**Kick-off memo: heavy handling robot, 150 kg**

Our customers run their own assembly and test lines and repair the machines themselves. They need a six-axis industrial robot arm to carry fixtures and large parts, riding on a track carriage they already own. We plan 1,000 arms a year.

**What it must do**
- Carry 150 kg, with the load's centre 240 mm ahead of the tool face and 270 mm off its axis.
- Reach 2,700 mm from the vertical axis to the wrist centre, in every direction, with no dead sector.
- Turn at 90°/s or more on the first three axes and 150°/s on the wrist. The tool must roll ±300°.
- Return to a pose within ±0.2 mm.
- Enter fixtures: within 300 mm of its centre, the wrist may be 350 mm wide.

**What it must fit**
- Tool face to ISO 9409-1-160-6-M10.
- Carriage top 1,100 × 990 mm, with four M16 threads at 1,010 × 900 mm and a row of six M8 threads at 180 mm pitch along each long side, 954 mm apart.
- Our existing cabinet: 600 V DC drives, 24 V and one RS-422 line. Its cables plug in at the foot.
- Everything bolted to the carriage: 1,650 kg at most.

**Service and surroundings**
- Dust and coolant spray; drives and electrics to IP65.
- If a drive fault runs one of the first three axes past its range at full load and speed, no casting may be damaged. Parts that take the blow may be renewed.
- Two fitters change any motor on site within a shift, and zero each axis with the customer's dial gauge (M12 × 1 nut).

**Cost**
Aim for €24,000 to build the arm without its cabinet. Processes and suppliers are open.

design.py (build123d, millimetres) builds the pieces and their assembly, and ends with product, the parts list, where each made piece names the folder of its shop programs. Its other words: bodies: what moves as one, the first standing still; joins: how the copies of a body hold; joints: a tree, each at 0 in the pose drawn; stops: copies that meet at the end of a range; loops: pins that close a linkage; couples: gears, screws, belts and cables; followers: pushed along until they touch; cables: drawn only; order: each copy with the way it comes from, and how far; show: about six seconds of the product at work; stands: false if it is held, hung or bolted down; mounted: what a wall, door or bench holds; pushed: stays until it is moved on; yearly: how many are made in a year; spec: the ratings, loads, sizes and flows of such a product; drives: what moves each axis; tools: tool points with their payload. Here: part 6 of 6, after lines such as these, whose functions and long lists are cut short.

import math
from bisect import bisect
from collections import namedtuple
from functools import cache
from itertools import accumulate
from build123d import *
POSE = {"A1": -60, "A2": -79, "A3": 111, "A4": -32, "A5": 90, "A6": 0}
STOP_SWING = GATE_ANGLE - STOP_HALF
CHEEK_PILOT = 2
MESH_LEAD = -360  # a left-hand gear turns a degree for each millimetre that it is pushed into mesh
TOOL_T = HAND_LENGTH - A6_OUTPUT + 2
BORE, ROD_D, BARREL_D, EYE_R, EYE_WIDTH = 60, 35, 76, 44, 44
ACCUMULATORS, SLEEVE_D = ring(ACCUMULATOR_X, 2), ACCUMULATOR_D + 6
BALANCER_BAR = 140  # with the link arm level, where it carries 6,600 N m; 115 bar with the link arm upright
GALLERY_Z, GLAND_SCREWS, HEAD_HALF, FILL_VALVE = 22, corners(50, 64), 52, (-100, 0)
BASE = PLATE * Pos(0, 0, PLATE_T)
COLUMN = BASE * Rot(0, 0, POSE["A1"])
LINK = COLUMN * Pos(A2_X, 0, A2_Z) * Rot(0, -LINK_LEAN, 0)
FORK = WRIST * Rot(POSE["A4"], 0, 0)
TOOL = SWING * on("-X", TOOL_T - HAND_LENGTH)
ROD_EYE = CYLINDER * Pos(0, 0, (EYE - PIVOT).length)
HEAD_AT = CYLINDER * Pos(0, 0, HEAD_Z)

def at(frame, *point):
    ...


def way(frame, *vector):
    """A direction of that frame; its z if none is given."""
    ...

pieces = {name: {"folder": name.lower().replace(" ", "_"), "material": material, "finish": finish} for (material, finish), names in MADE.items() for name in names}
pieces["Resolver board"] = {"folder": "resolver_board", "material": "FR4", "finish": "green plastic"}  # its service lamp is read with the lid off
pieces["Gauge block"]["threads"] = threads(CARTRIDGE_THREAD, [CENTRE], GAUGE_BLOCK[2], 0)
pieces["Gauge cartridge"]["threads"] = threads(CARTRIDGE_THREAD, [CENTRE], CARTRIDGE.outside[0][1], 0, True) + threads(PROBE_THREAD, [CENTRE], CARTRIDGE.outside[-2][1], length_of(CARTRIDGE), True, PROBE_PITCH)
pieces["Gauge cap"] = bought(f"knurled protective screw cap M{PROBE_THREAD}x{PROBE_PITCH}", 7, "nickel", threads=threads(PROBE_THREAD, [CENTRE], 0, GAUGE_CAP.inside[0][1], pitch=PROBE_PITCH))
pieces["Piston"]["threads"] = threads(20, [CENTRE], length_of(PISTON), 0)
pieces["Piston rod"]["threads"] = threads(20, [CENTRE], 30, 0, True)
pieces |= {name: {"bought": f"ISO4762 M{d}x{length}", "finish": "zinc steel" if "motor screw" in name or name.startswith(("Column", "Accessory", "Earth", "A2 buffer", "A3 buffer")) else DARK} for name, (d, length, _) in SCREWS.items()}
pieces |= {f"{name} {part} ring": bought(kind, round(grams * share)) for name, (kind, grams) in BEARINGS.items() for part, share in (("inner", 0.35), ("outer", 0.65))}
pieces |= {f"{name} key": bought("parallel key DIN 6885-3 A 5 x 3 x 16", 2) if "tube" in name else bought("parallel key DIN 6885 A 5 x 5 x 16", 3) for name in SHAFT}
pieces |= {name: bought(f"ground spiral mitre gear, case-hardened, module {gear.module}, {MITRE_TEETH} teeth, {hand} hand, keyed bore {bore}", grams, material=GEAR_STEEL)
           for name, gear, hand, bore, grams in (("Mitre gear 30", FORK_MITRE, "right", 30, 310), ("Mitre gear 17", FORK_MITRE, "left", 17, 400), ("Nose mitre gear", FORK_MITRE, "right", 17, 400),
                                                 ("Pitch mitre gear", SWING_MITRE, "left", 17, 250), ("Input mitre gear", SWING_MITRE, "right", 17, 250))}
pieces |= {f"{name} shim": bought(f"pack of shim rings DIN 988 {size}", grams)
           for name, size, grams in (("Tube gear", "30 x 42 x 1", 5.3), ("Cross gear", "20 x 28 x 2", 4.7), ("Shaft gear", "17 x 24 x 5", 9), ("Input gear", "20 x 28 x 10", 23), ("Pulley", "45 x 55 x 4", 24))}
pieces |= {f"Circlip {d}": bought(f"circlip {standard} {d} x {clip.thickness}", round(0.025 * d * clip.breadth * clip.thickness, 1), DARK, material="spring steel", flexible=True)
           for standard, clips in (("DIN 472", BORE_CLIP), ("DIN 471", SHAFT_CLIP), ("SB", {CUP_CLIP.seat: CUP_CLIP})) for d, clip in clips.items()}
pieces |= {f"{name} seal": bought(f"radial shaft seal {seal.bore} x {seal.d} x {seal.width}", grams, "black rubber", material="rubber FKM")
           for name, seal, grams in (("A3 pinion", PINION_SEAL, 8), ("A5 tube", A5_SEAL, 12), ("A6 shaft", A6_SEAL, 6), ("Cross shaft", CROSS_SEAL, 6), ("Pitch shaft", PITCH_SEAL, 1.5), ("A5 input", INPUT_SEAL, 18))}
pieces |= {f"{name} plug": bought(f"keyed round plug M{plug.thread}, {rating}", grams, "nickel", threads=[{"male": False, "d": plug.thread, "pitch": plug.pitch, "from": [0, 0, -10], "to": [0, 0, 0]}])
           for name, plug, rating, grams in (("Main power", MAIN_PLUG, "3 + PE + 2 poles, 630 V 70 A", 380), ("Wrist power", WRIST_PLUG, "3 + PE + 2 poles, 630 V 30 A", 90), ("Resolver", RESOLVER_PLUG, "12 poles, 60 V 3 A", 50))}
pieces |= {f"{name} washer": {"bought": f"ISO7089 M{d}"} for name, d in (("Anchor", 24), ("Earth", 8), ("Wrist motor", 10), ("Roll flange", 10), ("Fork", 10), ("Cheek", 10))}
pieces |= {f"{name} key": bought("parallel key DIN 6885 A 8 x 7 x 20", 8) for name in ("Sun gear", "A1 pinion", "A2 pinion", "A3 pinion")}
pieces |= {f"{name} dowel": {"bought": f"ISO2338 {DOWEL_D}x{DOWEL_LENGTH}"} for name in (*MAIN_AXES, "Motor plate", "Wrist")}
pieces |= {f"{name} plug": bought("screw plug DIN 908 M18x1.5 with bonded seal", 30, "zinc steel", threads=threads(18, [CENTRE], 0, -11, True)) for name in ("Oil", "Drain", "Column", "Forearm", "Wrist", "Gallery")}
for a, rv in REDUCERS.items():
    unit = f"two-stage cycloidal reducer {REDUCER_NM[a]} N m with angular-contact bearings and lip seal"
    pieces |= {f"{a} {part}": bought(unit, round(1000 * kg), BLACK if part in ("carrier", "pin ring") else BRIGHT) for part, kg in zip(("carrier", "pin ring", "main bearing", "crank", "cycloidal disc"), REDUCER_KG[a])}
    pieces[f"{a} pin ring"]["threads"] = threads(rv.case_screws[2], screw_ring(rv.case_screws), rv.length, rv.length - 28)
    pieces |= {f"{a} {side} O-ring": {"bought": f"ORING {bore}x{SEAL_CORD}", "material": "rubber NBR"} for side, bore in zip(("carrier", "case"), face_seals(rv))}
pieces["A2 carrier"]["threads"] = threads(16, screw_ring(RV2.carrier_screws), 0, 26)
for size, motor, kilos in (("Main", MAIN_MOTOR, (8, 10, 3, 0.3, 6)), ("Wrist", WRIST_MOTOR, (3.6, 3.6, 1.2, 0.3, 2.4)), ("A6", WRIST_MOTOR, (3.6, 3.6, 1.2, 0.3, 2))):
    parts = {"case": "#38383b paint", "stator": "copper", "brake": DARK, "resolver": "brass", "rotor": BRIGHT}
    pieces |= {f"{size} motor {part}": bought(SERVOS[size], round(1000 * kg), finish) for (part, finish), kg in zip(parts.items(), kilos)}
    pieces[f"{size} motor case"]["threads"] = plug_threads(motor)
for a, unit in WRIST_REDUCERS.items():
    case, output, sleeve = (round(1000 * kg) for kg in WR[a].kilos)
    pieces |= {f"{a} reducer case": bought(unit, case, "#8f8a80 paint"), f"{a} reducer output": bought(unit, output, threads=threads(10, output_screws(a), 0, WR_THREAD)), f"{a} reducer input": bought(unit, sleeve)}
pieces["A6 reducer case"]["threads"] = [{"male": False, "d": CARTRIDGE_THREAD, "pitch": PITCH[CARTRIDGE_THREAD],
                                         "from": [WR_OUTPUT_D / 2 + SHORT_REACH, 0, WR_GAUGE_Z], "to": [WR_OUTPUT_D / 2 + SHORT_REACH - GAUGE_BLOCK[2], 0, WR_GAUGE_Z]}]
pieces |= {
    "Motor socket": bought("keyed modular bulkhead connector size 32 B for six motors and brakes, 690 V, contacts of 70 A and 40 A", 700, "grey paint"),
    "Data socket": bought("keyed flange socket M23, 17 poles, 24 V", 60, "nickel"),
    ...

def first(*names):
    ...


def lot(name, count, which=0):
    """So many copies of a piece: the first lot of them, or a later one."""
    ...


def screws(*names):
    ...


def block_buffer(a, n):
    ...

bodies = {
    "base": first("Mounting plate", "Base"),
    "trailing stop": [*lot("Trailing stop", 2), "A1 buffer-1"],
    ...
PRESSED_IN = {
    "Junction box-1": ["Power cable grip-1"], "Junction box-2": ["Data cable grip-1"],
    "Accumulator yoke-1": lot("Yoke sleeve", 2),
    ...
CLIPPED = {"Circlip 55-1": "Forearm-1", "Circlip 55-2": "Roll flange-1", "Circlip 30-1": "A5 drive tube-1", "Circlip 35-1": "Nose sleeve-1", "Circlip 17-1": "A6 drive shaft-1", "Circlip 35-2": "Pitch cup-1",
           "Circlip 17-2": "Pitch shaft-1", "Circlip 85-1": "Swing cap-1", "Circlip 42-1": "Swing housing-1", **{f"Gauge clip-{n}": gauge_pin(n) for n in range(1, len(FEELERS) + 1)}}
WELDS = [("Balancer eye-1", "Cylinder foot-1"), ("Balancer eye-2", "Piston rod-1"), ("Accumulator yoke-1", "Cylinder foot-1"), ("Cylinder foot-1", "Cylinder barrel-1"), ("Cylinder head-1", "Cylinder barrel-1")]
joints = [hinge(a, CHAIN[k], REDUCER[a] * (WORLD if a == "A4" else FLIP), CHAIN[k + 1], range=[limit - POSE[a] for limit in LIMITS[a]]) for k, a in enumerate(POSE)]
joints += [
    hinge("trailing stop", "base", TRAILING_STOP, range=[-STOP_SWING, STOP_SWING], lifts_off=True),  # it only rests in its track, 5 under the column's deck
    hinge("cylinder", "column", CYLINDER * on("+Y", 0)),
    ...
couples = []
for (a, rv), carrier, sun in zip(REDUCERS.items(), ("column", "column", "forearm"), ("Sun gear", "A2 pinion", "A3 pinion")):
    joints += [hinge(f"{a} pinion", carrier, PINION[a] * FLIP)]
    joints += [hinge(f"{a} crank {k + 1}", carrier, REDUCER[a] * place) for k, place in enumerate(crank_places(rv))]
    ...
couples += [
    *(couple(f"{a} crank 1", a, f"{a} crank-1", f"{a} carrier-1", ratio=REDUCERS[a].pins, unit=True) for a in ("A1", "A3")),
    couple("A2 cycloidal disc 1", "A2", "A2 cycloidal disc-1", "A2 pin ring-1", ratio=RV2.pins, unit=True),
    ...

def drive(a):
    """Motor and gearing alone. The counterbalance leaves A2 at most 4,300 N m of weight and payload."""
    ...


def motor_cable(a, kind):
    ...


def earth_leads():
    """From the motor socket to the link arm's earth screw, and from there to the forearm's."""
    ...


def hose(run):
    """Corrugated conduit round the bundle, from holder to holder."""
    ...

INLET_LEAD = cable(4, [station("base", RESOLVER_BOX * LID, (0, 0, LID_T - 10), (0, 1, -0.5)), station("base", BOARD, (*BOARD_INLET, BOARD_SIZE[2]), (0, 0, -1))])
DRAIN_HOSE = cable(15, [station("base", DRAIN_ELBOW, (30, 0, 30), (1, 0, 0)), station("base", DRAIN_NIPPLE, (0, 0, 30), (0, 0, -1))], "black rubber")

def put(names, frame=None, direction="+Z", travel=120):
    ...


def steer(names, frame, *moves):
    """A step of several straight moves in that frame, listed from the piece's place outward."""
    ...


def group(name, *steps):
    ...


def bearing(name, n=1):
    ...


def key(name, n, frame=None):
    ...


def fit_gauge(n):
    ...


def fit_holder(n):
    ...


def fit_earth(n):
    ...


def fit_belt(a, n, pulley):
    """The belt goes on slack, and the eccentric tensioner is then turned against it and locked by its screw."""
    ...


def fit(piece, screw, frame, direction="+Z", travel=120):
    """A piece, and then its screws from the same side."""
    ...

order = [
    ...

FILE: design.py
    steer("@swing", FORK, (0, -CHEEK_PILOT - 0.5, 0), (0, 0, 250)), put(lot("Cheek dowel", 2), FORK, "+Y"), *fit(lot("Cheek washer", 10), "Cheek", FORK, "+Y"),
    group("A5 input", put("A5 input shaft-1"), *(put(copy, FORK, "+Y") for copy in ("Pitch shaft seal-1", "Needle bearing-1", bearing("Cheek"), "Pulley shim-1")), key("A5 input shaft", 1), key("A5 input shaft", 2)),
    put("@A5 input", FORK, "+Y"),
    group("cup", put("Pitch cup-1"), put(bearing("Pitch"), FORK, "+Y"), put("Circlip 35-2", FORK, "+Y")),
    group("pitch", put("Pitch shaft-1"), key("Pitch shaft", 1), *(put(copy, FORK, "-Y") for copy in ("Pitch mitre gear-1", "Shaft gear shim-2", "@cup", "Circlip 17-2", "End cap-1"))),
    {**steer("@pitch", FORK, (0, -12, 0), (0, -290, 0)), "lead": MESH_LEAD, "at": at(FORK)}, put("Circlip 85-1", FORK, "-Y"), key("Pitch shaft", 2),
    group("trunnion", put("Trunnion-1"), put(bearing("Trunnion"), FORK, "+Y")), *fit("@trunnion", "Trunnion", FORK, "-Y"), *fit_gauge(5),
    *fit_belt("A5", 1, "Pulley 45-2"), put("Tensioner spacer-1", FORK, "+Y"), *fit_belt("A6", 2, "Pulley 17-3"), *fit("Belt cover-1", "Belt cover", FORK, "+Y"),
    *(step for k, name in enumerate(("Shoulder cover", "Elbow cover")) for step in (group(name, put(f"{name}-1"), put(lot("Clinch nut", 4, k), LINK, "-Y")), put(f"@{name}", LINK, "+Y"))),
    put(screws("Link cover"), LINK, "+Y"), *fit_holder(2), *fit_holder(3), *fit("Column cover-1", "Column cover", COLUMN, "-Y"), put(["Rating plate-1", "Serial plate-1", *lot("Thread cap", 4)], COLUMN, "-Y"),
    *fit(lot("Junction box", 2), "Box", BASE, "+X"), put(first("Power cable grip", "Data cable grip"), BASE, "+X"), *fit_earth(1),
    *fit("Resolver board-1", "Board", BASE, "+X"), *fit(first("Motor box lid", "Resolver box lid"), "Lid", BASE, "+X"),
    *fit("Motor socket-1", "Motor socket", BASE, "+X"), *fit("Data socket-1", "Data socket", BASE, "+X"),
]

product = {
    "name": "Six-axis industrial robot, 150 kg",
    "yearly": 1000,
    "pieces": pieces,
    "bodies": bodies,
    "joins": [[copy, holder, "press"] for holder, held in PRESSED_IN.items() for copy in held] + [[*pair, "weld"] for pair in WELDS]
    + [[*pair, "snap"] for pair in CLIPPED.items()] + [[plate, "Column-1", "glue"] for plate in first("Rating plate", "Serial plate")]
    + [[plate, f"{a} buffer-{n}", "glue"] for a in ("A2", "A3") for n in (1, 2) for plate in block_buffer(a, n)[::2]],  # bonded by the buffers' maker
    "joints": joints,
    "couples": couples,
    "loops": [{"between": ["piston", "link arm"], "at": at(ROD_EYE), "axis": way(LINK, 0, 1, 0)}],
    "followers": [{"joint": "trailing stop", "between": [shoe, "Stop peg-1"], "pushed": True} for shoe in lot("Trailing stop", 2)],
    "stops": [{"joint": "trailing stop", "at": side * STOP_SWING, "between": [f"Trailing stop-{n}", "Base-1"]} for n, side in ((1, -1), (2, 1))],
    "drives": [drive(a) for a in POSE],
    "tools": [{"on": "Tool flange-1", "at": at(TOOL, 0, 0, TOOL_T), "payload_kg": 150}],
    # Supply, all from the controller's cabinet, which fuses each rail and whose two-channel stop circuit cuts the drives and the brake rail:
    #   600 V link, drives of A1 to A3: 23 A each and 69 A at peak, by the motor socket's 70 A contacts and one 16.5 mm screened cable (4 x 6 mm2, brake pair) to each motor's M40 plug.
    #   600 V link, drives of A4 to A6: 8 A each and 25 A at peak, by its 40 A contacts and one 11.5 mm screened cable (4 x 1.5 mm2, brake pair) to each motor's M23 plug.
    #   24 V brake rail, 6 x 1 A, by the same socket and cables; the brakes close without it.
    #   24 V, 0.3 A, and the RS-422 line, by the data socket and a 4 mm lead to the resolver board; one 6 mm cable (excitation, sine, cosine, thermistor) to each motor's resolver plug.
    #   Protective earth, 16 mm2, from the cabinet to the earth screw on the base; 10 mm2 from the motor socket to the earth screws of link arm and forearm.
    # After the cables: the two hoses that guard them, and the A1 gear's oil drain hose.
    "cables": [*(motor_cable(a, kind) for a in POSE for kind in ("power", "data")), *earth_leads(), INLET_LEAD, hose("shoulder hose"), hose("elbow hose"), DRAIN_HOSE],
    "order": order,
    "show": [
        {"move": {"A1": 35, "A2": 25, "A3": -25, "A4": 32, "A5": -135}, "seconds": 1.5},
        {"move": {"A1": 35, "A2": -15, "A3": -45, "A4": 32, "A5": -115, "A6": 90}, "seconds": 1.2},
        {"move": {"A1": 125, "A2": 20, "A3": -55, "A4": 122, "A5": -40, "A6": 240}, "seconds": 1.8},
        {"move": dict.fromkeys(POSE, 0), "seconds": 2},
    ],
    "stands": False,
    "mounted": ["Mounting plate-1"],
    "spec": {"grams": 1245000 + 213000, "mates": [["Tool flange-1", "PCD 160"]], "loads": [{"in": "Cylinder barrel-1", "bar": BALANCER_BAR}],  # grams: the arm, and its mounting plate
             "flows": [{"of": "oil", "bar": BALANCER_BAR, "in": at(HEAD_AT, 0, BORE / 2 - 4, GALLERY_Z), "out": at(HEAD_AT, *port, GALLERY_Z), "bore": 6} for port in ACCUMULATORS]},
}
